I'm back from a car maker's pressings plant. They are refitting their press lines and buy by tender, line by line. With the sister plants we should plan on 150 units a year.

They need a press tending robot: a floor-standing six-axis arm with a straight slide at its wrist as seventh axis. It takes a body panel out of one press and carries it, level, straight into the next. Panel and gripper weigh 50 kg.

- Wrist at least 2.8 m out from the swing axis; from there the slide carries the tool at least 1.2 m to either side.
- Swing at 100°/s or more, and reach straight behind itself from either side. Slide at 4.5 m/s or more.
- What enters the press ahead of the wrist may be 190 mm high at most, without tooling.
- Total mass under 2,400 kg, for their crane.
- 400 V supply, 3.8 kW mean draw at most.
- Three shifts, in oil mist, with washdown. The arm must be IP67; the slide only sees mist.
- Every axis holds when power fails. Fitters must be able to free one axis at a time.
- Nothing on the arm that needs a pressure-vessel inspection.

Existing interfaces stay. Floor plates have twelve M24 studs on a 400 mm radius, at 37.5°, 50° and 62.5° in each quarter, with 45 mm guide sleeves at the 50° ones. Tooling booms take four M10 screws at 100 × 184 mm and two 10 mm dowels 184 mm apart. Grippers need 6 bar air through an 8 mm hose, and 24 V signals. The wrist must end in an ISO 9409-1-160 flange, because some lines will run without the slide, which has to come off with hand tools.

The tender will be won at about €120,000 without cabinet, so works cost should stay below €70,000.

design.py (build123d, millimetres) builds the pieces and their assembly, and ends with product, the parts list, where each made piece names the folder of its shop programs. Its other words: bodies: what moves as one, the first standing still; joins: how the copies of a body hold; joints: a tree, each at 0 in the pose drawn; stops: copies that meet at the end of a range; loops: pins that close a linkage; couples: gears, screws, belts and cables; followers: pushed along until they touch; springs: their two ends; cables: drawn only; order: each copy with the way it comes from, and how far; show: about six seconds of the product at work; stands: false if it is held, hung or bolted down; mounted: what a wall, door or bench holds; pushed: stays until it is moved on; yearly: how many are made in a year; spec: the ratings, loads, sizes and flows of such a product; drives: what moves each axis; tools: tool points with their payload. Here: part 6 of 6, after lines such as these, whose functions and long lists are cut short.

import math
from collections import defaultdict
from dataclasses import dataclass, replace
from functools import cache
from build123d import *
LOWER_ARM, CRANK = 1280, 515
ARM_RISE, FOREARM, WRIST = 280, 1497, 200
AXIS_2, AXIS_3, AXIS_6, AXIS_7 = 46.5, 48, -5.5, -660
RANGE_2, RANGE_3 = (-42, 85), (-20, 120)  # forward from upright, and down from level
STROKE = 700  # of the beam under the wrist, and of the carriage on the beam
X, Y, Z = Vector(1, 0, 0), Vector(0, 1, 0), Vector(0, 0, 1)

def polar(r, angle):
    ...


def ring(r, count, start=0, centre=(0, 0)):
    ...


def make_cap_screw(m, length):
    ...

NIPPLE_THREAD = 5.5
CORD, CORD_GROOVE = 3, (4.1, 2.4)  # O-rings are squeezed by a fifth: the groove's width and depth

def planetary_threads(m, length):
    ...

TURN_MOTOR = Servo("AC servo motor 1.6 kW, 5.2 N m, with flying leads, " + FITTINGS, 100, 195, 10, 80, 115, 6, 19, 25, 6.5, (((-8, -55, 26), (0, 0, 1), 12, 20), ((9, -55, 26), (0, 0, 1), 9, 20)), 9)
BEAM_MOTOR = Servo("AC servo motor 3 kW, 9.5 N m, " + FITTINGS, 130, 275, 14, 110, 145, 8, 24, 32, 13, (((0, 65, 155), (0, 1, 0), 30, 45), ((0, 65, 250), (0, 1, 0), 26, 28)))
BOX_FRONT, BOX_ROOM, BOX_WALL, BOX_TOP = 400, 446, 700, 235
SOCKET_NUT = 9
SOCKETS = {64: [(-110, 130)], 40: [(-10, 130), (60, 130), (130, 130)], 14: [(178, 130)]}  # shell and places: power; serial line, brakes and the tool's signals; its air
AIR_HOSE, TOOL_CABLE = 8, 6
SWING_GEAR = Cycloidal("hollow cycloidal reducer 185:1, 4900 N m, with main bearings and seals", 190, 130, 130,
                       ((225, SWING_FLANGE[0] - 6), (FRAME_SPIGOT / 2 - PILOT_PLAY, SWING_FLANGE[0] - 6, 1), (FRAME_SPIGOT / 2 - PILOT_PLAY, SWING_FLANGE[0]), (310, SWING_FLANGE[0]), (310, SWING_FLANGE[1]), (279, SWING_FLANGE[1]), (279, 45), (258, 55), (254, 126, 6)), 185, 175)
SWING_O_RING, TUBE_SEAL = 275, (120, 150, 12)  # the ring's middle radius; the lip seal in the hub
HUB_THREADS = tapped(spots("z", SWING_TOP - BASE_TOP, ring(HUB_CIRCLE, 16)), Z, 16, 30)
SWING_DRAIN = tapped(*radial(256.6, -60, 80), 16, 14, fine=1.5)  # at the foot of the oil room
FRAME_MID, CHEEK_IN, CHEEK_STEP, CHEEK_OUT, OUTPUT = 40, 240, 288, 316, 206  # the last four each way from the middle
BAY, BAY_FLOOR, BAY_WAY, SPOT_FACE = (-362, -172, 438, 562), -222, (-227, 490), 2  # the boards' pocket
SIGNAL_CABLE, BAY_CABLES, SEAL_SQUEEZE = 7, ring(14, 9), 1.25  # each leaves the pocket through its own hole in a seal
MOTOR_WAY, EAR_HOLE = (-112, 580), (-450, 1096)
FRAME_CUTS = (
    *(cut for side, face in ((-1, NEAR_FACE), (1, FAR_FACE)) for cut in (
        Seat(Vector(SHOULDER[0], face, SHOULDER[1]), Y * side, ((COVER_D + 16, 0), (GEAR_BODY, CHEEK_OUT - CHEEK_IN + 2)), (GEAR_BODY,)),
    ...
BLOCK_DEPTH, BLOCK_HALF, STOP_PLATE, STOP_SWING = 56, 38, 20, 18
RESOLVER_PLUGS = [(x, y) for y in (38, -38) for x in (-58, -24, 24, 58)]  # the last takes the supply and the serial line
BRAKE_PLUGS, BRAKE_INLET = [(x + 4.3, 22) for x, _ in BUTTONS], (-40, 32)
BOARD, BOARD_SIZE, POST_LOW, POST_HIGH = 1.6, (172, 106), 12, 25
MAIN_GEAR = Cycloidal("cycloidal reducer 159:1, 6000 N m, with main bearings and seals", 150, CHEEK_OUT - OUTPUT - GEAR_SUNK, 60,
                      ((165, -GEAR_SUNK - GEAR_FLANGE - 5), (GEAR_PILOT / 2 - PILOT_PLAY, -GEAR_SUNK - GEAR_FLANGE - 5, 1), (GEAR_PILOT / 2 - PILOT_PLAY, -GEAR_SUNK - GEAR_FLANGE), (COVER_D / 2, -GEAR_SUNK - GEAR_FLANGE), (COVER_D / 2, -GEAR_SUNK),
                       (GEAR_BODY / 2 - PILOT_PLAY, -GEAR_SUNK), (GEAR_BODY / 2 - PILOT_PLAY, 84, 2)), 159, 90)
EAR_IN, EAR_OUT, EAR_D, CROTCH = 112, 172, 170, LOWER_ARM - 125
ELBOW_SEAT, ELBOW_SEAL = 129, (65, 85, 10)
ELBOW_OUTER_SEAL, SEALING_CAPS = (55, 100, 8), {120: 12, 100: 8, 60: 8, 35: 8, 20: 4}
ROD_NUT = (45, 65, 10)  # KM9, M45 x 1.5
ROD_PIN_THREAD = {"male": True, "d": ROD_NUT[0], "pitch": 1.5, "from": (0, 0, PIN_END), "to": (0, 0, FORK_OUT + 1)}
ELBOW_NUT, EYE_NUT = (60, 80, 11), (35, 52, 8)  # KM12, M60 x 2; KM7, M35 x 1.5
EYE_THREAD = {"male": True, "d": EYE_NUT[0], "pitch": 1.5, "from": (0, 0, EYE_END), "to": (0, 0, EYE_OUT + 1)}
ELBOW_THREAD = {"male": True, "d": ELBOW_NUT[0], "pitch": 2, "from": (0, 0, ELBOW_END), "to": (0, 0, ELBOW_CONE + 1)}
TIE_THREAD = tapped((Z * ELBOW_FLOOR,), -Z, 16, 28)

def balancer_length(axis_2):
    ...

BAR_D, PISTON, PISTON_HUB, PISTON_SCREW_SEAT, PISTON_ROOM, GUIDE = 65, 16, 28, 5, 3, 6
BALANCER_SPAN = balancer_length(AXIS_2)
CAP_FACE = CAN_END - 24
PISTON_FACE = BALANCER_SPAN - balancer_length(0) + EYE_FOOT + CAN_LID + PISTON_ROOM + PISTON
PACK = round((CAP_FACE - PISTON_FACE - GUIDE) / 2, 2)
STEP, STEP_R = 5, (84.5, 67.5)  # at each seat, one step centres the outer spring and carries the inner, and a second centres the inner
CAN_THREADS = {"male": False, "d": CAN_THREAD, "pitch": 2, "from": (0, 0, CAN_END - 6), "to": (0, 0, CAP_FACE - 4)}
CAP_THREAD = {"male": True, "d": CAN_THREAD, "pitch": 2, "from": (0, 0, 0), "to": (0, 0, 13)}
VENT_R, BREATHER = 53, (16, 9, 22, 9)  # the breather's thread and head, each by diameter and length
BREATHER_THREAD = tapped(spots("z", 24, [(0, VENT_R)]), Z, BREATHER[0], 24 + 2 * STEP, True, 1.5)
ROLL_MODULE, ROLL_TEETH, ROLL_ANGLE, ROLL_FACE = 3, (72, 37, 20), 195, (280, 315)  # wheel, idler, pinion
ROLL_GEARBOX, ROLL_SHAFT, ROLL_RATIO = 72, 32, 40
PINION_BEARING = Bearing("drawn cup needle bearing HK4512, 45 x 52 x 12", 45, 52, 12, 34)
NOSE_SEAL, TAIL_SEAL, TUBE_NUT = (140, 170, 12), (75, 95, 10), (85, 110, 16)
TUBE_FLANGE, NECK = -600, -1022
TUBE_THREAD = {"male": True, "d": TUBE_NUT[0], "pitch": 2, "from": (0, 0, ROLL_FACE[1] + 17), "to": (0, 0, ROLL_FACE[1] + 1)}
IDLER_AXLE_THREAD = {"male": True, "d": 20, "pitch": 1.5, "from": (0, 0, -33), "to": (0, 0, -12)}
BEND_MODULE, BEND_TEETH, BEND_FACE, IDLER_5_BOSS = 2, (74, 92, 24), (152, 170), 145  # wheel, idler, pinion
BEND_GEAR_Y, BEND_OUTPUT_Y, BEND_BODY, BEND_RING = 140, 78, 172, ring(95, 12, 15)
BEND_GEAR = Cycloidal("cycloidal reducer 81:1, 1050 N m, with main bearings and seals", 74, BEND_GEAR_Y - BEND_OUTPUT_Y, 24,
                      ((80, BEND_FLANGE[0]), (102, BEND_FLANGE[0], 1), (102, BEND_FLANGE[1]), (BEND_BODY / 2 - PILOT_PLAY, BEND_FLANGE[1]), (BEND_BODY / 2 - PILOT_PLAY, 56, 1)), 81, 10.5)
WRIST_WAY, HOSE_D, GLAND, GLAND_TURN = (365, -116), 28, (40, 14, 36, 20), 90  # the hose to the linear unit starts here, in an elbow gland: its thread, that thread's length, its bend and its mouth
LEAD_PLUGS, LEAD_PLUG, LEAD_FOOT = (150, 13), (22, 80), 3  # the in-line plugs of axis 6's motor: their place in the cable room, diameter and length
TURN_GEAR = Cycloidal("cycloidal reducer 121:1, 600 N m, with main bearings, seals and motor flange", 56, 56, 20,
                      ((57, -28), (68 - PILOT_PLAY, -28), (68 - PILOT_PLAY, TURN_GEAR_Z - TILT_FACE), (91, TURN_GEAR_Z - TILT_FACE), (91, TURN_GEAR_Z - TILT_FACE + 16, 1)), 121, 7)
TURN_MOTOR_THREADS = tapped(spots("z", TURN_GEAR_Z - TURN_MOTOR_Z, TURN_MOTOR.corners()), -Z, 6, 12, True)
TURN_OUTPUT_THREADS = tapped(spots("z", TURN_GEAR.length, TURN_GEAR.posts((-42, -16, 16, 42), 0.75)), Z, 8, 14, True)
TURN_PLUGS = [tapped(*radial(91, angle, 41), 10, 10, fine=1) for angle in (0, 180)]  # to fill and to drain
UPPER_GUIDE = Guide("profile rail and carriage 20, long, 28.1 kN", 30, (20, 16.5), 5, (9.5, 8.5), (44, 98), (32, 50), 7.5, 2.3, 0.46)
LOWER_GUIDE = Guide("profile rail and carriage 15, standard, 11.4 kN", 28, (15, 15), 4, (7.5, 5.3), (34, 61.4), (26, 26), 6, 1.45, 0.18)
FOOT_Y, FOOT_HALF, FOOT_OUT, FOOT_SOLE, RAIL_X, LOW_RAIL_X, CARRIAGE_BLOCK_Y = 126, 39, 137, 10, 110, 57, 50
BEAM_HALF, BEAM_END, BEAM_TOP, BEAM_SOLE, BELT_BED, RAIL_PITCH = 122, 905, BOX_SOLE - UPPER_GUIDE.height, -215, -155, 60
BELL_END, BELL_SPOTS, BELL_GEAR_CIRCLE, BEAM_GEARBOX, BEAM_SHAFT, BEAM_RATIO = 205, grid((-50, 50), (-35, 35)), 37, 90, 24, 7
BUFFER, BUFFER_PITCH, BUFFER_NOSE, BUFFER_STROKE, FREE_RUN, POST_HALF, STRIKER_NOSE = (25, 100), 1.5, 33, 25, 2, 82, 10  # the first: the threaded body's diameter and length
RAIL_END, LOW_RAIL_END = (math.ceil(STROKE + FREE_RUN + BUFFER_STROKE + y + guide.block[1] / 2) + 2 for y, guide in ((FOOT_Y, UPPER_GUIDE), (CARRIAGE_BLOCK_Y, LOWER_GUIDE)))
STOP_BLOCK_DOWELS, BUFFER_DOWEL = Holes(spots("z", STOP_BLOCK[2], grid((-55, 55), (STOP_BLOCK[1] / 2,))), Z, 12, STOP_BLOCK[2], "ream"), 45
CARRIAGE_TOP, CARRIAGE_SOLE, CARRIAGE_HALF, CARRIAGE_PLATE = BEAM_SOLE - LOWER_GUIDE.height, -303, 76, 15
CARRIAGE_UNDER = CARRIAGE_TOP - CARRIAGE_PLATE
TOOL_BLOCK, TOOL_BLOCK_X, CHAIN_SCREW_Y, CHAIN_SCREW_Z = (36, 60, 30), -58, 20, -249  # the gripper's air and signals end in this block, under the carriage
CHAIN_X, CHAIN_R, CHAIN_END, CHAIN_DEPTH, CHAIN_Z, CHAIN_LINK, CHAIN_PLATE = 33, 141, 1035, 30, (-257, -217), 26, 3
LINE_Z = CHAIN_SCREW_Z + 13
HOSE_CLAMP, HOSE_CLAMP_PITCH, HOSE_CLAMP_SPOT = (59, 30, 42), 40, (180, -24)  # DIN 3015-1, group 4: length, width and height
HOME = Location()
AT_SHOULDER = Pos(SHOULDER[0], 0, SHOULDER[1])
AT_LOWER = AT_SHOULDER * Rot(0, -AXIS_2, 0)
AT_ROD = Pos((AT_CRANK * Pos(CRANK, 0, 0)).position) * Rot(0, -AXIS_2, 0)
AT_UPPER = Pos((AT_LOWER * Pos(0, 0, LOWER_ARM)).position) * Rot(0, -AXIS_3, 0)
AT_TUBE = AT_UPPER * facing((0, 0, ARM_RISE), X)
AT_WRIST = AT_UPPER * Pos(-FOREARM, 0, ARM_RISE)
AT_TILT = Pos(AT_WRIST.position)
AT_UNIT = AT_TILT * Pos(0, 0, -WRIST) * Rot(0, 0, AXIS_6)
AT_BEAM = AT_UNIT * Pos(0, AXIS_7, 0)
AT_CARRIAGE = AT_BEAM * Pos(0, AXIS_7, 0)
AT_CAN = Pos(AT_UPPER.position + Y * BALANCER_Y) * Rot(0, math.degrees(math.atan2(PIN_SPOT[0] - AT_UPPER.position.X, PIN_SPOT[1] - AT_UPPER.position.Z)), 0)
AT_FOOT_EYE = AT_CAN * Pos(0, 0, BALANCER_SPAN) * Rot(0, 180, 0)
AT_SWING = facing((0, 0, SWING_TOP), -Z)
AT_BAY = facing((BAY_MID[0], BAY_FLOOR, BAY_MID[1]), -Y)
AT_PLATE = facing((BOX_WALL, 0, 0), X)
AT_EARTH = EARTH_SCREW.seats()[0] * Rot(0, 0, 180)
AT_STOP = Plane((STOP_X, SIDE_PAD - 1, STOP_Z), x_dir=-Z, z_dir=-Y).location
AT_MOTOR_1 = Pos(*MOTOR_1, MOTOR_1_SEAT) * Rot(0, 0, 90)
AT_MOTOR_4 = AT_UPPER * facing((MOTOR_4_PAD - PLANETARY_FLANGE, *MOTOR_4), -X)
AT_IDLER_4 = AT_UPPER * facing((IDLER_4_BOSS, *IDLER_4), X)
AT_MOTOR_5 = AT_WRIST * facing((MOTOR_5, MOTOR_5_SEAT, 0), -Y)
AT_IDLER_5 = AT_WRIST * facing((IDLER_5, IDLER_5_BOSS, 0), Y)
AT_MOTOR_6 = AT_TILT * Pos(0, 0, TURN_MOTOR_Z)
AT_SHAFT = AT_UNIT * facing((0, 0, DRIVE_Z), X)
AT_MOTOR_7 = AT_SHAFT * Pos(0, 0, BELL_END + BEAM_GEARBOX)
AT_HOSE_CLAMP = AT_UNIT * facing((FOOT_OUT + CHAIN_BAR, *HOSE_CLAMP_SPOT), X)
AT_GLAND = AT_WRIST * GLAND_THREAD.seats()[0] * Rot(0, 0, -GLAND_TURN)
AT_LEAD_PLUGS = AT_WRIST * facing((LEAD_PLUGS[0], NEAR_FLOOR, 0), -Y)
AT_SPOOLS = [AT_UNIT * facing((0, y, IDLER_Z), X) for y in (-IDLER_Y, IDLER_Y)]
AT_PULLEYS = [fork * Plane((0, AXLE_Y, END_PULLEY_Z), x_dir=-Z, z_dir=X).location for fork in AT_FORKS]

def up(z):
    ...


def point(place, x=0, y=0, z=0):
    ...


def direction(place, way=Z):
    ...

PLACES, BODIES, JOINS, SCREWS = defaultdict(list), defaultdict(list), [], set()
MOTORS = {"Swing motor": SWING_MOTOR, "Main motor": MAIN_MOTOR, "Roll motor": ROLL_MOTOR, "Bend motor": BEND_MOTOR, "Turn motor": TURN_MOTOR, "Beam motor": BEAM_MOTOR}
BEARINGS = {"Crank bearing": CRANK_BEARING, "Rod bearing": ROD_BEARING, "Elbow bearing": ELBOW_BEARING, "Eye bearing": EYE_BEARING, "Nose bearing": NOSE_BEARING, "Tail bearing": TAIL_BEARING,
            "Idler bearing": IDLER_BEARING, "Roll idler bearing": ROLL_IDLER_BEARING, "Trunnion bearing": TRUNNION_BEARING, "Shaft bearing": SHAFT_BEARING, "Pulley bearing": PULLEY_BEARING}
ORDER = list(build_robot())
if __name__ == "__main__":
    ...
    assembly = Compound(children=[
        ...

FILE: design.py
        *[at * make_cap_screw(12, 35) for at in PLACES["Screw M12x35"]],  # Screw M12x35
        *[at * make_cap_screw(12, 40) for at in PLACES["Screw M12x40"]],  # Screw M12x40
        *[at * make_cap_screw(12, 45) for at in PLACES["Screw M12x45"]],  # Screw M12x45
        *[at * make_cap_screw(12, 45) for at in PLACES["Screw M12x45 12.9"]],  # Screw M12x45 12.9
        *[at * make_cap_screw(12, 50) for at in PLACES["Screw M12x50"]],  # Screw M12x50
        *[at * make_cap_screw(12, 70) for at in PLACES["Screw M12x70 12.9"]],  # Screw M12x70 12.9
        *[at * make_cap_screw(12, 130) for at in PLACES["Screw M12x130"]],  # Screw M12x130
        *[at * make_cap_screw(16, 55) for at in PLACES["Screw M16x55 12.9"]],  # Screw M16x55 12.9
        *[at * make_cap_screw(16, 65) for at in PLACES["Screw M16x65"]],  # Screw M16x65
        *[at * make_cap_screw(16, 120) for at in PLACES["Screw M16x120 12.9"]],  # Screw M16x120 12.9
        *[at * make_cap_screw(16, 200) for at in PLACES["Screw M16x200"]],  # Screw M16x200
        *[at * make_cap_screw(20, 60) for at in PLACES["Screw M20x60"]],  # Screw M20x60
    ])


# ---------------------------------------------------------------- product
WHITE, BLACK, GREY, STEEL = "#e6e3df paint", "#2b2a2a paint", "#57585a paint", "bright steel"
IRON, CAST_ALUMINIUM, PLATE_ALUMINIUM, EXTRUDED = "ductile iron", "aluminium A356", "aluminium 6061-T6", "aluminium 6063-T6"
SHAFT_STEEL, GEAR_STEEL, WELD_STEEL, SHEET_STEEL = "alloy steel 42CrMo4", "case-hardening steel 16MnCr5", "structural steel S355", "steel DC01"


def threads_of(*cuts):
    return [thread for cut in cuts for thread in ([cut] if isinstance(cut, dict) else cut.threads() if getattr(cut, "kind", "") == "tap" else [])]


def made(name, material, finish, *threads, **more):
    return name, {"folder": name.lower().replace(" ", "_"), "material": material, "finish": finish, **({"threads": threads_of(*threads)} if threads else {}), **more}


def bought(name, unit, grams, finish=STEEL, material="steel", threads=(), **more):
    return name, {"bought": unit, "grams": round(grams) or grams, "finish": finish, "material": material, **({"threads": threads_of(*threads)} if threads else {}), **more}


def thread(d, pitch, z0, z1, male=False):
    return {"male": male, "d": d, "pitch": pitch, "from": (0, 0, z0), "to": (0, 0, z1)}


def lock_nut(name, size, pitch, grams):
    return bought(name, f"lock nut KM{size[0] // 5}, M{size[0]} x {pitch}", grams, threads=[thread(size[0], pitch, 0, size[2])])


def seal(name, size, grams):
    kind = f"radial shaft seal {size[0]} x " if size[0] else "sealing cap "
    return bought(name, f"{kind}{size[1]} x {size[2]}, NBR", grams, "black rubber", "rubber NBR")


def reducer(name, g, finishes, case_threads=(), carrier="carrier", carrier_threads=(), shares=(380, 400, 220)):
    return [bought(f"{name} reducer case", g.name, shares[0] * g.kg, finishes[0], threads=case_threads), bought(f"{name} reducer {carrier}", g.name, shares[1] * g.kg, finishes[1], threads=carrier_threads),
            bought(f"{name} reducer gears", g.name, shares[2] * g.kg)]


ROLL_UNIT, BEAM_UNIT = f"planetary gearbox {ROLL_RATIO}:1, two stages, 340 N m", f"planetary gearbox {BEAM_RATIO}:1, 160 N m"
BELT_UNIT = "timing belt 32 AT10, open, polyurethane with high-flex steel cords"
SCREW_FINISH = {**dict.fromkeys(["M12x40", *(size for size in SCREWS if "12.9" in size)], "blackened steel"), **dict.fromkeys(["M12x35", "M12x45", "M12x50", "M10x30 12.9", "M8x30 12.9"], WHITE)}
PIECES = dict([
    made("Base", IRON, WHITE), made("Base cover", SHEET_STEEL, WHITE), made("Connector plate", SHEET_STEEL, WHITE), made("Frame", IRON, WHITE), made("Cable tube", PLATE_ALUMINIUM, "aluminium"),
    *(made(name, "rubber NBR", "black rubber") for name in ("Tube holder", "Arm holder")), made("Board gasket", "rubber NBR", "#d4d1cc plastic"),
    made("Side block", "mild steel S235", WHITE), made("Sync block", "mild steel S235", WHITE), made("Stop pin", WELD_STEEL, GREY), made("Board cover", SHEET_STEEL, WHITE), made("Measurement board", "FR4", "green"), made("Brake release board", "FR4", "green"),
    made("Gear cover", IRON, WHITE), made("Damper", "rubber NBR", "black rubber"), made("Arm damper", "rubber NBR", "black rubber"), made("Wrist damper", "rubber NBR", "#c9c45a plastic"), made("Lower arm", IRON, WHITE), made("Bearing spacer", "steel C45", STEEL), made("Crank", IRON, WHITE),
    made("Parallel rod", IRON, WHITE), made("Rod pin", SHAFT_STEEL, STEEL, ROD_PIN_THREAD), made("Pin sleeve", SHAFT_STEEL, STEEL),
    made("Elbow shaft", SHAFT_STEEL, STEEL, ELBOW_THREAD), made("Balancer shaft", SHAFT_STEEL, STEEL, ELBOW_THREAD, EYE_THREAD, TIE_THREAD), made("Balancer pin", SHAFT_STEEL, STEEL, EYE_THREAD),
    made("Balancer eye", WELD_STEEL, WHITE), made("Can lid", WELD_STEEL, WHITE), made("Can tube", WELD_STEEL, WHITE, CAN_THREADS), made("Can cap", WELD_STEEL, WHITE, CAP_THREAD, BREATHER_THREAD),
    made("Drawbar", WELD_STEEL, "chrome"), made("Piston", "steel C45", STEEL), made("Spring guide", "phosphor bronze", "bronze"),
    made("Outer spring", "spring steel", "blackened steel"), made("Inner spring", "spring steel", "blackened steel"),
    made("Arm housing", IRON, WHITE), made("Gear case cover", CAST_ALUMINIUM, WHITE), made("Tube shaft", IRON, WHITE, TUBE_THREAD), made("Extension", IRON, WHITE),
    *(made(name, GEAR_STEEL, STEEL) for name in ("Roll wheel", "Roll idler", "Roll pinion", "Bend wheel", "Bend idler", "Bend pinion")), made("Idler axle", SHAFT_STEEL, STEEL, IDLER_AXLE_THREAD), made("Eccentric axle", SHAFT_STEEL, STEEL), made("Eccentric bush", SHAFT_STEEL, STEEL),
    made("Wrist housing", IRON, WHITE), made("Wrist gear cover", CAST_ALUMINIUM, WHITE), made("Wrist cable cover", CAST_ALUMINIUM, WHITE), made("Trunnion", SHAFT_STEEL, STEEL),
    made("Tilt housing", IRON, WHITE), made("Sync plate", SHEET_STEEL, WHITE), made("Turning disc", SHAFT_STEEL, STEEL), made("Pilot ring", "steel C45", STEEL),
    made("Drive housing", CAST_ALUMINIUM, GREY), made("Adapter plate", PLATE_ALUMINIUM, GREY), made("Drive shaft", SHAFT_STEEL, STEEL), made("Shaft spacer", "steel C45", STEEL), made("Shaft cap", PLATE_ALUMINIUM, GREY), made("Bell", PLATE_ALUMINIUM, GREY),
    made("Spool", PLATE_ALUMINIUM, "aluminium"), made("Spool axle", "steel C45", STEEL), made("Connector bracket", SHEET_STEEL, GREY), made("Chain bar", SHEET_STEEL, BLACK), made("Sync bar", SHEET_STEEL, BLACK),
    made("Beam", EXTRUDED, BLACK), made("Stop block", PLATE_ALUMINIUM, BLACK), made("Beam stop", PLATE_ALUMINIUM, BLACK), made("Striker", PLATE_ALUMINIUM, BLACK), made("End fork", PLATE_ALUMINIUM, BLACK), made("Guard", PLATE_ALUMINIUM, GREY),
    made("End pulley", PLATE_ALUMINIUM, "aluminium"), made("Pulley axle", "steel C45", STEEL), made("Belt shoe", "mild steel S235", "zinc steel"), made("Belt end clamp", SHEET_STEEL, "zinc steel"), made("Belt clamp", "mild steel S235", "zinc steel"),
    made("Belt anchor", PLATE_ALUMINIUM, GREY), made("Clamp post", PLATE_ALUMINIUM, "aluminium"), made("Carriage", EXTRUDED, BLACK), made("Carriage cover", SHEET_STEEL, GREY), made("Chain guide", SHEET_STEEL, BLACK), made("Chain shelf", SHEET_STEEL, BLACK),

    *reducer("Swing", SWING_GEAR, (WHITE, BLACK), [SWING_DRAIN], carrier="hub", carrier_threads=[HUB_THREADS]), *reducer("Main", MAIN_GEAR, (WHITE, STEEL)), *reducer("Bend", BEND_GEAR, (STEEL, STEEL), shares=(255, 510, 235)),
    *reducer("Turn", TURN_GEAR, (WHITE, STEEL), [TURN_MOTOR_THREADS, *TURN_PLUGS], carrier_threads=[TURN_OUTPUT_THREADS]),
    bought("Swing input gear", SWING_GEAR.name, 900), bought("Main input gear", MAIN_GEAR.name, 500), bought("Bend input shaft", BEND_GEAR.name, 300), bought("Turn input gear", TURN_GEAR.name, 90),
    bought("Roll gearbox case", ROLL_UNIT, 2600), bought("Roll gearbox output", ROLL_UNIT, 1500), bought("Roll sun gear", ROLL_UNIT, 130),
    bought("Beam gearbox case", BEAM_UNIT, 2700, "aluminium", threads=planetary_threads(BEAM_MOTOR, BEAM_GEARBOX)), bought("Beam gearbox output", BEAM_UNIT, 1600), bought("Beam sun gear", BEAM_UNIT, 130),
    *(bought(f"{name} {part}", m.name, share * m.kg, finish or {"Turn motor": BLACK, "Beam motor": GREY}.get(name, WHITE), threads=m.shaft_holes() * (part == "rotor")) for name, m in MOTORS.items()
      for part, share, finish in (("case", 230, None), ("rotor", 240, STEEL), ("stator", 420, "copper"), ("brake", 95, STEEL), ("resolver", 15, STEEL))),
    *(bought(f"{name} {part} ring", b.name, share * b.grams, "ground steel", "bearing steel 100Cr6") for name, b in BEARINGS.items()
      for part, share in zip(("outer", "inner"), (0.28, 0.72) if b.taper else (0.5, 0.5))),
    *((f"Screw {size}", {"bought": f"ISO4762 {size}", "finish": SCREW_FINISH.get(size, "zinc steel")}) for size in sorted(SCREWS)),
    ("Lock screw", {"bought": "ISO4026 M10x25"}), bought("Stop dowel", "hardened dowel pin ISO 8734 A, 20 m6 x 70", 171, "ground steel", "bearing steel 100Cr6"), ("Flange dowel", {"bought": "ISO2338 12x24"}), ("Cover dowel", {"bought": "ISO2338 8x20"}), ("Bend dowel", {"bought": "ISO2338 10x20"}),
    *((f"{name} dowel", {"bought": f"ISO2338 {size}"}) for name, size in (("Carrier", "16x32"), ("Forearm", "10x20"), ("Buffer", f"12x{BUFFER_DOWEL}"), ("Sync", "4x12"))),
    bought("Grease nipple", "grease nipple DIN 71412 A M6", 3, "zinc steel", threads=[thread(6, 1, 0, -NIPPLE_THREAD, True)]), bought("Side washer", "support washer DIN 988 15 x 21 x 1.9", 2.5),
    bought("Guide ring", "piston guide ring 214 x 209 x 9.7, bronze-filled PTFE, split", 50, "#6b5a3c plastic", "PTFE", flexible=True),
    bought("Buffer", "hydraulic emergency-stop shock absorber M25 x 1.5, stroke 25, 400 J, to 5 m/s", 300, "blackened steel", threads=[thread(BUFFER[0], BUFFER_PITCH, 0, -BUFFER[1], True)]),
    bought("Shoulder screw", "shoulder screw 8 x 20, M6, ISO 7379, 12.9", 15, "blackened steel", threads=[thread(6, 1, 0, -11, True)]), bought("Pinion bearing", PINION_BEARING.name, PINION_BEARING.grams, "ground steel", "bearing steel 100Cr6"),
    *(bought(f"{name} circlip", f"bore circlip DIN 472 {size}", grams, "blackened steel", "spring steel", flexible=True) for name, size, grams in (("Eye", "62 x 2", 12), ("Idler", "72 x 2.5", 19), ("Rod", "75 x 2.5", 21), ("Roll idler", "80 x 2.5", 22))),
    bought("Earth lug", "crimp ring terminal M6, 4 to 6 mm2", 2, "tin", "copper"), bought("Toothed washer", "toothed lock washer DIN 6798 A 6.4", 0.35, "zinc steel", "spring steel"),

    bought("Cable seal", "slit multiple sealing insert for a 44 bore, 9 cables of 7, IP67", 28, "black rubber", "rubber NBR"),
    bought("Cable grommet", "rubber cable grommet for a 44 hole", 20, "black rubber", "rubber NBR"), lock_nut("Rod nut", ROD_NUT, 1.5, 120), lock_nut("Elbow nut", ELBOW_NUT, 2, 170), lock_nut("Eye nut", EYE_NUT, 1.5, 55), lock_nut("Tube nut", TUBE_NUT, 2, 450),
    seal("Tube seal", TUBE_SEAL, 110), seal("Nose seal", NOSE_SEAL, 130), seal("Tail seal", TAIL_SEAL, 50), seal("Elbow seal", ELBOW_SEAL, 45), seal("Elbow outer seal", ELBOW_OUTER_SEAL, 60),
    *(seal(f"Sealing cap {d}", (0, d, width), d * d * width / 1000) for d, width in SEALING_CAPS.items()),
    *(bought(name, f"O-ring {bore} x {CORD}, NBR", bore / 35, "black rubber", "rubber NBR") for name, bore in (("O-ring", 377), ("Swing O-ring", 547), ("Tube O-ring", 120), ("Gearbox O-ring", 109),
                                                                                                              ("Inner carrier O-ring", 117), ("Outer carrier O-ring", 277), ("Bend case O-ring", 166), ("Bend carrier O-ring", 136))),
    bought("Oil plug", "taper screw plug DIN 906 M16 x 1.5", 12, WHITE, threads=[thread(16, 1.5, 0, -10, True)]), bought("Small plug", "taper screw plug DIN 906 M10 x 1", 4, threads=[thread(10, 1, 0, -8, True)]),
    bought("Tube key", "parallel key DIN 6885 A 25 x 14 x 56", 140), bought("Shaft key", "parallel key DIN 6885 A 8 x 7 x 28", 11),
    bought("Breather", "breather plug M16 x 1.5 with membrane, IP67", 35, "nickel", "brass", [thread(BREATHER[0], 1.5, 0, -BREATHER[1], True)]), bought("Eye cover", "protective cap for a 62 bore", 12, "#e6e3df plastic", "LDPE"),
    bought("Bar bush", "wrapped bush 65 x 70 x 24, PTFE lined", 95, "bronze", "bronze"), bought("Coupling", "bellows coupling 82 x 92, bores 24 / 24 with keyways and M10 clamp hubs, 150 N m", 1600),
    *(part for name, d, kind in (("Power", 64, "10 poles of 80 A and 13 of 25 A, 600 V"), ("Signal", 40, "26 poles, 7 A")) for part in (
        bought(f"{name} socket", f"keyed circular panel socket M{d}, {kind}, IP67 when mated, potted at the back", 5 * d, "aluminium", "aluminium", [thread(d, 1.5, 0, -30, True)]),
        bought(f"{name} socket nut", f"panel nut M{d} x 1.5", d, threads=[thread(d, 1.5, 0, SOCKET_NUT)]))),
    *(bought(f"Standoff {length}", f"male-female hexagon standoff M4 x {length} + 7, brass", 0.3 * length, "brass", "brass", [thread(4, 0.7, 0, -7, True), thread(4, 0.7, length, length - 8)]) for length in (POST_LOW, POST_HIGH)),
    bought("Air inlet", "bulkhead push-in fitting for hose 8, M14 x 1, 10 bar", 25, "nickel", "brass", [thread(14, 1, 0, -20, True)]), bought("Air inlet nut", "panel nut M14 x 1", 4, "nickel", "brass", [thread(14, 1, 0, 4)]),
    bought("Hose gland", "swivel elbow gland M40 x 1.5 for hose 28, with strain relief", 80, "black plastic", "PA6", [thread(GLAND[0], 1.5, 0, -GLAND[1], True)]),
    bought("Hole plug", "push-in sealing plug for an 8 hole", 0.4, "#e6e3df plastic", "LDPE"), bought("Hose clamp", "pipe clamp DIN 3015-1, group 4, for 28", 45, "black plastic", "PA6"),
    bought("Lead plugs", "two keyed in-line plug pairs in a clip: 4 poles, 25 A, 600 V; 12 poles, 3 A; IP67, with cable seals", 90, "black plastic", "PA6"),
    bought("Tool block", "tool connection block: air coupling 8, 10 bar; M12 socket, 8 poles, 24 V", 170, "aluminium", "aluminium"), bought("Chain end", "end bracket for cable chain 30 x 40", 35, "zinc steel"),
    *(part for rail, blocks, guide, end in (("Upper rail", "Upper rail block", UPPER_GUIDE, RAIL_END), ("Lower rail", "Rail block", LOWER_GUIDE, LOW_RAIL_END)) for part in (
        bought(rail, guide.name, 2 * end * guide.rail_kg_per_m, "ground steel"), bought(blocks, guide.name, 1000 * guide.block_kg, "ground steel", threads=[guide.threads]))),
    bought("Drive pulley", "timing pulley AT10, 24 teeth, flanged, with keyway and slit clamp hub 25", 420, "aluminium", "aluminium"), bought("Drive belt", BELT_UNIT, 330, "#d9d6cf plastic", "TPU", flexible=True), bought("Belt wrap", BELT_UNIT, 60, "#d9d6cf plastic", "TPU", flexible=True),
    bought("Return belt", "timing belt 50 AT10, open, polyurethane with steel cords", 1290, "#d9d6cf plastic", "TPU", flexible=True),
    bought("Cable chain", "cable chain 30 x 40, radius 125, polyamide", 2400, "#3a3a3b plastic", "PA6")])


def hinge(name, on, moves, place, way=Z, span=None, **more):
    return {"name": name, "type": "hinge", "on": on, "moves": moves, "at": point(place), "axis": direction(place, way), **({"range": span} if span else {}), **more}


def slide(name, on, moves, place, way, span, **more):
    return {**hinge(name, on, moves, place, way, span, **more), "type": "slide"}


def from_pose(span, pose):
    return [end - pose for end in span]


def couple(follows, drive, ratio, follower, driver, **more):
    return {"follows": follows, "drive": drive, "ratio": ratio, "between": [follower, driver], **more}


def drive(axis, name, copy, rated, peak, speed):
    return {"joint": f"axis {axis}", "by": [f"{name} case-{copy}", f"{name} rotor-{copy}"], "rated": rated, "peak": peak, "speed": speed, "brake": True}


def degrees_per_mm(d):
    return 360 / (math.pi * d)


BALANCER_STROKE = from_pose((balancer_length(0) - 2, balancer_length(RANGE_2[1]) + 2), BALANCER_SPAN)
BEAM_STROKE = from_pose((-STROKE - FREE_RUN, STROKE + FREE_RUN), AXIS_7)
PULLEY_PITCH_D = 24 * 10 / math.pi

# Supply rails, all from the controller's cabinet through the sockets in the base
#   400 V three-phase from one drive per axis: motors 1 to 3, 31 A at standstill and 72 A peak, 4 x 6 mm2 (16 mm cable); motors 4 to 7, 7 A rated and 21 A peak, 4 x 1.5 mm2 (10 mm cable); each with its earth core
#   24 V release line, fused 6.3 A, through the second signal socket to the brake release board: it carries the current of all seven brakes, 1.1 A each at most, each behind a 1.6 A fuse
#   24 V service line, in the same cable, from a battery in the cabinet: it is live only with the mode switch on service, and a push button then opens one brake
#   24 V, 0.3 A for the measurement board, through the first signal socket: it excites and reads the seven resolvers and reports over RS-485; its 3.6 V cell keeps the turn counts
#   24 V, 2 A and six signals for the gripper (6 mm cable), through the third signal socket, and air at 6 bar (8 mm hose): both run to the tool block on the carriage, one in each chain
#   one 7 mm signal cable runs from the boards to each motor: three resolver pairs, the brake pair and the thermistor
#   the cabinet is left out, and with it the fuses of the 24 V rails, the drives' overload trips and the no-volt release
#   the earth core of the floor cable goes on from the power socket to a screw of its own in the base
#   the stop buttons, on cabinet and pendant, open two monitored contactors in series in the motors' supply, and two in the release line: the drives are cut, the brakes lose their current and close
def route(body, place, *points):
    return [(body, (place * Pos(p)).position) for p in points]


def strand(way, u=0, v=0):
    """One cable of a bundle that follows a route, u to the side of it and v across."""
    ahead = [(way[min(k + 1, len(way) - 1)][1] - way[max(k - 1, 0)][1]).normalized() for k in range(len(way))]
    return [(body, p + Y.cross(t).normalized() * u + t.cross(Y.cross(t).normalized()) * v) for (body, p), t in zip(way, ahead)]


def plug(name, copy, body, k, lead=25):
    foot, way, _, length = MOTORS[name].plugs[k]
    return route(body, PLACES[name + " case"][copy - 1], *(Vector(foot) + Vector(way) * (length + s) for s in (lead, 0)))


def cable(d, *ways, finish="#bdbab5 plastic"):
    points = [p for way in ways for p in way]
    return {"d": d, "finish": finish, "through": [[body, [round(v, 1) for v in p]] for body, p in points]}


def from_socket(u, v, y=SOCKETS[64][0][0]):
    share = 1 if y == SOCKETS[64][0][0] else 0
    return (strand(route("base", HOME, (BOX_WALL - 30, y, 130), (630, y, 128)), share * u, share * v) +
            strand(route("base", HOME, (500, y / 2, 48), (400, 0, 42), (170, 0, 42), (45, 0, 80), (0, 0, 180)) + route("frame", HOME, (0, 0, 330), (0, 0, 440)), u, v))


def from_boards(k):
    """Out through the cable way behind the boards."""
    u, v = BAY_CABLES[k]
    return route("frame", HOME, *((BAY_WAY[0] + u, y, BAY_WAY[1] + v) for y in (BAY_FLOOR - POST_LOW / 2, -190)))


def from_board_plug(spot, level):
    """From a plug round the nearer edge of the boards, to behind them."""
    (u, v), top, edge = spot, level + BOARD + 7, math.copysign(BOARD_SIZE[1] / 2 + 4.5, spot[1])
    return route("frame", AT_BAY, (u, v, top), (u, 0.9 * edge, top), (u, edge, top - 6), (u, edge, POST_LOW), (u, 0.9 * edge, POST_LOW / 2))


def up_the_arm(u, v):
    return strand(route("frame", HOME, (-45, -70, 590), (-30, -92, 720)) + route("lower arm", AT_LOWER, (235, -88, -150), (120, -75, -65), (-20, -30, 90), (-80, 0, 400), (-55, 0, 900), (-42, 0, CROTCH - 70), (-12, 0, CROTCH + 6), (50, 0, CROTCH + 28)), u, v)


def down_the_tube(u, v):
    return strand(route("upper arm", AT_UPPER, (130, 0, -30), (185, 0, 62), (290, 0, 83), (360, 0, 110), (420, 0, 185), (440, 0, 250), (385, 0, ARM_RISE), (300, 0, ARM_RISE)) +
                  route("forearm", AT_UPPER, (-300, 0, ARM_RISE), (NECK + 10, 0, ARM_RISE)), u, v)


def to_motor(axis, k):
    """The last stretch of the power cable (k = 0) or the signal cable (1)."""
    if axis == 1:
        return route("frame", HOME, *([(-25, -30, 530), (-95, -110, 545)], [(-180, -150, 540)])[k]) + plug("Swing motor", 1, "frame", k, 40)
    if axis in (2, 3):
        x, z, side = MOTOR_WAY[0] - 7 + 16 * k, MOTOR_WAY[1], 2 * axis - 5
        start = {2: ([(-40, -30, 535)], [(-160, -120, 545)]), 3: ([(-30, 45, 540)], [(-190, -110, 500), (-130, 60, 560)])}[axis][k]
        through = [(x, 225, z), (x, 325, z), (x - 70, 405 + 35 * k, z + 5), (-280, 416 + 38 * k, 625)]
        return route("frame", HOME, *start, *((x, FRAME_MID + side * y, z) for x, y, z in through)) + plug("Main motor", axis - 1, "frame", k, 30)
    if axis == 4:
        return route("upper arm", AT_UPPER, (135 - 15 * k, -45, -45), (140 - 20 * k, -108, 15), (90 - 30 * k, -108, 120), (64 - 32 * k, -108, 180)) + plug("Roll motor", 1, "upper arm", k, 18)
    if axis == 5:
        return route("forearm", AT_WRIST, (410, -15, 44 * k - 22), (365, -62, 44 * k - 22)) + plug("Bend motor", 1, "forearm", k, 18)
    if axis == 6:
        return route("forearm", AT_WRIST, (400, -35, 13 * k - 6), (335, -92, 13 * k - 6), (250, -126, 18 * k - 9)) + lead_plug(k, 1)[::-1]
    return in_the_hose(*HOSE_SLOTS[k]) + route("flange", AT_UNIT, (178, 174 + 12 * k, -90), (220, 158 + 12 * k, -104), (310 + 20 * k, 124 + 12 * k, -58), (420 + 95 * k, 85, 55 - 17 * k), (445 + 95 * k, 30, 82 - 20 * k)) + plug("Beam motor", 1, "flange", k, 14)


def lead_plug(k, side):
    """One end of the in-line plug of axis 6's power (k = 0) or signals (1)."""
    return route("forearm", AT_LEAD_PLUGS, *((side * (LEAD_PLUG[1] / 2 + lead), (2 * k - 1) * LEAD_PLUGS[1], LEAD_FOOT + LEAD_PLUG[0] / 2 - 1) for lead in (0, 20)))


def flying_lead(k):
    """From the in-line plug through the trunnion to the motor's gland."""
    x = TURN_MOTOR.plugs[k][0][0] * 0.7
    return lead_plug(k, -1) + route("forearm", AT_WRIST, (40, -136, 13 * k - 6)) + route("tilt housing", AT_TILT, (x, -128, 0), (x, -100, 0), (x, -72, 0)) + plug("Turn motor", 1, "tilt housing", k, 12)


# The lines to the linear unit run in a retractile coil of polyurethane hose, 28 x 2.5, beside the wrist. Its own springiness, 0.06 N/mm, carries its 8 N and keeps it clear of the beam;
# it draws out 0.6 m, with 40 N, as axes 5 and 6 wind it round the wrist
COIL_AXIS, COIL_R, COIL_PITCH, COIL_TURNS = (285, -126), 88, 48, 2.75
COIL = [(WRIST_WAY[0] - 10 - COIL_PITCH * angle / 360, *ring(COIL_R, 1, angle - 90, COIL_AXIS)[0]) for angle in range(0, round(360 * COIL_TURNS) + 1, 30)]
HOSE = (route("forearm", AT_GLAND, *((GLAND[2] + s, 0, GLAND[2]) for s in (0, GLAND[3], 2 * GLAND[3]))) + route("forearm", AT_WRIST, (365, 140, -166), (362, 215, -201), *COIL, (198, 194, -184)) +
        route("flange", AT_HOSE_CLAMP, (4, 160, 62), (0, 102, 32), *((0, y, HOSE_CLAMP[2] / 2) for y in (46, HOSE_CLAMP[1] / 2, -HOSE_CLAMP[1] / 2))))
HOSE_SLOTS = [(5, 0), (-5.5, 0), (-1, 7), (-1, -7)]  # power, signals, air, the gripper's cable


def in_the_hose(u, v):
    """The lines keep their places across the hose, which they leave under the clamp."""
    elbow = [(GLAND[2] - a, 0, b) for a, b in (polar(GLAND[2], angle) for angle in (0, 45))]
    way = route("forearm", AT_WRIST, (405, 0, -15), (368, 0, -65)) + route("forearm", AT_GLAND, *elbow) + HOSE + route("flange", AT_HOSE_CLAMP, (0, -HOSE_CLAMP[1], HOSE_CLAMP[2] / 2))
    across, out = Y, []
    for k, (body, p) in enumerate(way):
        ahead = (way[min(k + 1, len(way) - 1)][1] - way[max(k - 1, 0)][1]).normalized()
        across = (across - ahead * across.dot(ahead)).normalized()
        out.append((body, p + across * u + ahead.cross(across) * v))
    return out


def to_the_tool(side):
    """Down the chain bar, round one end of the beam in a chain, and through the carriage into the tool block."""
    r, y = CHAIN_R - 16, 5.5 * side
    bend = [(CHAIN_X + u, side * (CHAIN_END - CHAIN_R + v), LINE_Z) for u, v in (polar(r, angle) for angle in range(0, 181, 30))]
    return (route("flange", AT_UNIT, (160 + y, 166, -98), (158 + y, 110, -135), (154, 26 + y, -172), (152, y, -200), (152, y, LINE_Z + 4), (CHAIN_X + r, 45 * side, LINE_Z)) +
            route("beam", AT_BEAM, *bend) + route("carriage", AT_CARRIAGE, (CHAIN_X - r, 45 * side, LINE_Z), (-86, y, LINE_Z), (-68, y, LINE_Z), (TOOL_BLOCK_X, y, CARRIAGE_TOP - 2), (TOOL_BLOCK_X, y, CARRIAGE_UNDER)))


LOW_BOARD, HIGH_BOARD, STRAND = POST_LOW, POST_LOW + BOARD + POST_HIGH, 17
CABLES = [cable(SIGNAL_CABLE, from_socket(-STRAND, v, y), route("frame", HOME, (-50, 0, 485 + v), (-190, -90, 465 + v)), from_boards(k)[::-1], from_board_plug(*end)[::-1])
          for k, v, (y, _), end in zip((7, 8), (STRAND, 0), SOCKETS[40], ((RESOLVER_PLUGS[7], LOW_BOARD), (BRAKE_INLET, HIGH_BOARD)))]
CABLES.append(cable(4, route("base", AT_PLATE, (*SOCKETS[64][0], -30), (-95, 150, -80), (-20, 145, -200)), route("base", AT_EARTH, (50, 0, 6), (26.5, 0, 3.4)), finish="#8fb33a plastic"))
for axis, (u, v) in enumerate([(0, -1), (-1, -1), (0, 1), (1, -1), (1, 0), (1, 1), (0, 0)], 1):
    slot = {4: (0, -11), 5: (-11, 0), 6: (11, 0), 7: (0, 0)}.get(axis)
    beside = {4: (10, -10), 5: (-10, 10), 6: (10, 10), 7: (0, 11)}.get(axis)
    onward = [(up_the_arm(*at) if at else []) + (down_the_tube(*at) if axis > 4 else []) + to_motor(axis, k) for k, at in enumerate((slot, beside))]
    signals = from_boards(axis - 1) + route("frame", HOME, (-150, -100, 505)) * (axis > 3) + onward[1]
    CABLES += [cable(16 if axis < 4 else 10, from_socket(STRAND * u, STRAND * v), onward[0]), cable(SIGNAL_CABLE, from_board_plug(RESOLVER_PLUGS[axis - 1], LOW_BOARD), signals),
               cable(3, from_board_plug(BRAKE_PLUGS[axis - 1], HIGH_BOARD), signals)]  # the brake pair, which runs in the signal cable's sheath
CABLES += [cable(10, flying_lead(0)), cable(SIGNAL_CABLE, flying_lead(1)), cable(HOSE_D, HOSE, finish="#d4d1cc plastic")]
for d, socket, low, slot, in_hose, side in ((AIR_HOSE, SOCKETS[14][0], (27, 8), (-10, -10), HOSE_SLOTS[2], -1), (TOOL_CABLE, SOCKETS[40][2], (27, -8), (0, 18), HOSE_SLOTS[3], 1)):
    CABLES.append(cable(d, route("base", AT_PLATE, (*socket, -20)) * (side < 0), from_socket(*low, socket[0]), up_the_arm(*slot), down_the_tube(*slot), in_the_hose(*in_hose), to_the_tool(side)))

product = {
    "name": "IRB 6660FX press tending robot",
    "yearly": 150,
    "pieces": PIECES,
    "bodies": dict(BODIES),
    "joins": JOINS,
    "joints": [
        hinge("axis 1", "base", "frame", AT_SWING, -Z, [-180, 180]),
        # the controller keeps 20 to 160 degrees between the two arms, short of the linkage's dead centres; the arm dampers stand just past these
        hinge("axis 2", "frame", "lower arm", AT_SHOULDER, -Y, from_pose(RANGE_2, AXIS_2), after={"axis 3": 20 - AXIS_3}),
        hinge("axis 3", "frame", "crank", AT_SHOULDER, -Y, from_pose(RANGE_3, AXIS_3), after={"axis 2": 50 - AXIS_2}),
        hinge("elbow", "lower arm", "upper arm", AT_UPPER, -Y),
        hinge("rod", "crank", "rod", AT_ROD, -Y),
        hinge("axis 4", "upper arm", "forearm", AT_TUBE, Z, [-300, 300]),
        hinge("axis 5", "forearm", "tilt housing", AT_TILT, -Y, from_pose((-120, 120), 90 - AXIS_3)),
        hinge("axis 6", "tilt housing", "flange", AT_UNIT, Z, from_pose((-300, 300), AXIS_6)),
        slide("axis 7", "flange", "beam", AT_UNIT * Pos(RAIL_X, 0, BEAM_TOP), Y, BEAM_STROKE),
        slide("carriage", "beam", "carriage", AT_CARRIAGE * Pos(LOW_RAIL_X, 0, BEAM_SOLE), Y, BEAM_STROKE),
        hinge("balancer", "frame", "drawbar", AT_FOOT_EYE, -Y),
        slide("balancer stroke", "drawbar", "can", AT_CAN * up(CAP_FACE), -Z, BALANCER_STROKE),
        slide("spring guide", "drawbar", "spring guide", AT_CAN * up(PISTON_FACE + PACK), -Z, [end / 2 for end in BALANCER_STROKE]),
        hinge("stop pin", "frame", "stop pin", AT_STOP, Z, [-STOP_SWING, STOP_SWING], holds_by="load"),
        hinge("rotor 1", "frame", "rotor 1", AT_MOTOR_1), hinge("rotor 2", "frame", "rotor 2", PLACES["Main motor case"][0]), hinge("rotor 3", "frame", "rotor 3", PLACES["Main motor case"][1]),
        hinge("idler 4", "upper arm", "idler 4", AT_IDLER_4), hinge("pinion 4", "upper arm", "pinion 4", AT_MOTOR_4, -Z), hinge("rotor 4", "upper arm", "rotor 4", AT_MOTOR_4, -Z),
        hinge("input 5", "forearm", "input 5", AT_WRIST * Pos(0, BEND_GEAR_Y, 0), -Y), hinge("idler 5", "forearm", "idler 5", AT_IDLER_5, -Z), hinge("rotor 5", "forearm", "rotor 5", AT_MOTOR_5),
        hinge("rotor 6", "tilt housing", "rotor 6", AT_MOTOR_6),
        hinge("drive shaft", "flange", "drive shaft", AT_SHAFT), hinge("rotor 7", "flange", "rotor 7", AT_MOTOR_7),
        *(hinge(f"spool {k}", "flange", f"spool {k}", place) for k, place in enumerate(AT_SPOOLS, 1)),
        *(hinge(f"end pulley {k}", "beam", f"end pulley {k}", place) for k, place in enumerate(AT_PULLEYS, 1))],
    "stops": [{"joint": joint, "at": end, "between": [striker, f"Buffer-{k}"]} for joint, striker, buffers in (("axis 7", "Striker-1", (1, 4)), ("carriage", "Clamp post-1", (6, 3))) for end, k in zip(BEAM_STROKE, buffers)],
    "loops": [{"between": ["rod", "upper arm"], "at": point(AT_UPPER, CRANK), "axis": [0, 1, 0]}, {"between": ["can", "upper arm"], "at": point(AT_CAN), "axis": [0, 1, 0]}],
    "couples": [
        couple("rotor 1", "axis 1", SWING_GEAR.ratio, "Swing input gear-1", "Swing reducer gears-1", unit=True),
        couple("rotor 2", "axis 2", MAIN_GEAR.ratio, "Main input gear-1", "Main reducer gears-1", unit=True),
        couple("rotor 3", "axis 3", -MAIN_GEAR.ratio, "Main input gear-2", "Main reducer gears-2", unit=True),
        couple("idler 4", "axis 4", -ROLL_TEETH[0] / ROLL_TEETH[1], "Roll idler-1", "Roll wheel-1"),
        couple("pinion 4", "idler 4", -ROLL_TEETH[1] / ROLL_TEETH[2], "Roll pinion-1", "Roll idler-1"),
        couple("rotor 4", "pinion 4", ROLL_RATIO, "Roll sun gear-1", "Roll gearbox output-1", unit=True),
        couple("input 5", "axis 5", BEND_GEAR.ratio, "Bend input shaft-1", "Bend reducer gears-1", unit=True),
        couple("idler 5", "input 5", -BEND_TEETH[0] / BEND_TEETH[1], "Bend idler-1", "Bend wheel-1"),
        couple("rotor 5", "idler 5", -BEND_TEETH[1] / BEND_TEETH[2], "Bend pinion-1", "Bend idler-1"),
        couple("rotor 6", "axis 6", TURN_GEAR.ratio, "Turn input gear-1", "Turn reducer gears-1", unit=True),
        couple("drive shaft", "axis 7", -degrees_per_mm(PULLEY_PITCH_D), "Drive pulley-1", "Drive belt-1"),
        couple("rotor 7", "drive shaft", BEAM_RATIO, "Beam sun gear-1", "Beam gearbox output-1", unit=True),
        couple("carriage", "axis 7", 1, "Belt clamp-3", "Belt clamp-1", belt="Return belt-1"),
        # no teeth couple these two: the guide floats between two equal spring packs, and so makes half the stroke
        couple("spring guide", "balancer stroke", 0.5, "Spring guide-1", "Can cap-1")],
    "followers": [{"joint": "stop pin", "between": ["Stop pin-1", "Base-1"], "pushed": True}],
    "springs": [{"copy": f"{size} spring-{k}", "from": [a, point(AT_CAN, z=z + step)], "to": [b, point(AT_CAN, z=z + PACK - step)]} for size, step in (("Inner", STEP), ("Outer", 0))
                for k, a, b, z in ((1, "spring guide", "can", PISTON_FACE + PACK + GUIDE), (2, "drawbar", "spring guide", PISTON_FACE))],
    # at their top speeds motors 1 to 3 turn at 3390 and 3445 rpm, where they make 325 V
    # rated: the motor's torque times the ratio and 0.85 (0.92 for axis 7), or what the reducer bears if that is less
    # at full stretch with the payload, axis 2 holds 9050 N m, of which the balancer takes 3500 (the drive has its most, 5700, at 70 degrees), and axis 3 holds 5200;
    # with the flange plumb and the beam across the arm, as between presses, axes 5 to 7 hold no weight; in their worst poses axes 4, 5 and 6 hold 1180, 1140 and 1150,
    # and axis 7, with the beam plumb, 1630 N: more than rated but under peak
    "drives": [drive(1, "Swing motor", 1, 4900, 12000, 110), drive(2, "Main motor", 1, 6000, 15000, 130), drive(3, "Main motor", 2, 6000, 15000, 130), drive(4, "Roll motor", 1, 1150, 2600, 150),
               drive(5, "Bend motor", 1, 1040, 2600, 120), drive(6, "Turn motor", 1, 525, 1400, 240), drive(7, "Beam motor", 1, 1600, 3400, 2500)],
    "tools": [{"on": "Carriage-1", "at": point(AT_CARRIAGE, z=CARRIAGE_SOLE), "payload_kg": 50}],
    "cables": CABLES,
    "order": ORDER,
    "show": [
        {"move": {"axis 2": 35 - AXIS_2, "axis 3": 25 - AXIS_3, "axis 5": AXIS_3 - 25, "axis 6": -AXIS_6}, "seconds": 1},
        {"move": {"axis 7": -AXIS_7, "axis 2": 10 - AXIS_2, "axis 3": 20 - AXIS_3, "axis 5": AXIS_3 - 20}, "seconds": 1},
        {"move": {"axis 1": -35, "axis 6": 35 - AXIS_6, "axis 7": BEAM_STROKE[1] - 15, "axis 2": 40 - AXIS_2}, "seconds": 1.4},
        {"move": {"axis 3": 30 - AXIS_3, "axis 5": AXIS_3 - 30, "axis 4": 12}, "seconds": 0.7},
        {"move": {"axis 1": 25, "axis 6": -25 - AXIS_6, "axis 7": 0, "axis 4": 0, "axis 3": 22 - AXIS_3, "axis 5": AXIS_3 - 22}, "seconds": 1.5},
        {"move": {f"axis {k}": 0 for k in range(1, 8)}, "seconds": 1}],
    "stands": False,
    "mounted": ["Base-1"],
    "spec": {"grams": 1990000, "volts": 400, "watts": 3800, "loads": [{"on": "Carriage-1", "newtons": 490, "way": [0, 0, -1]}]},
}
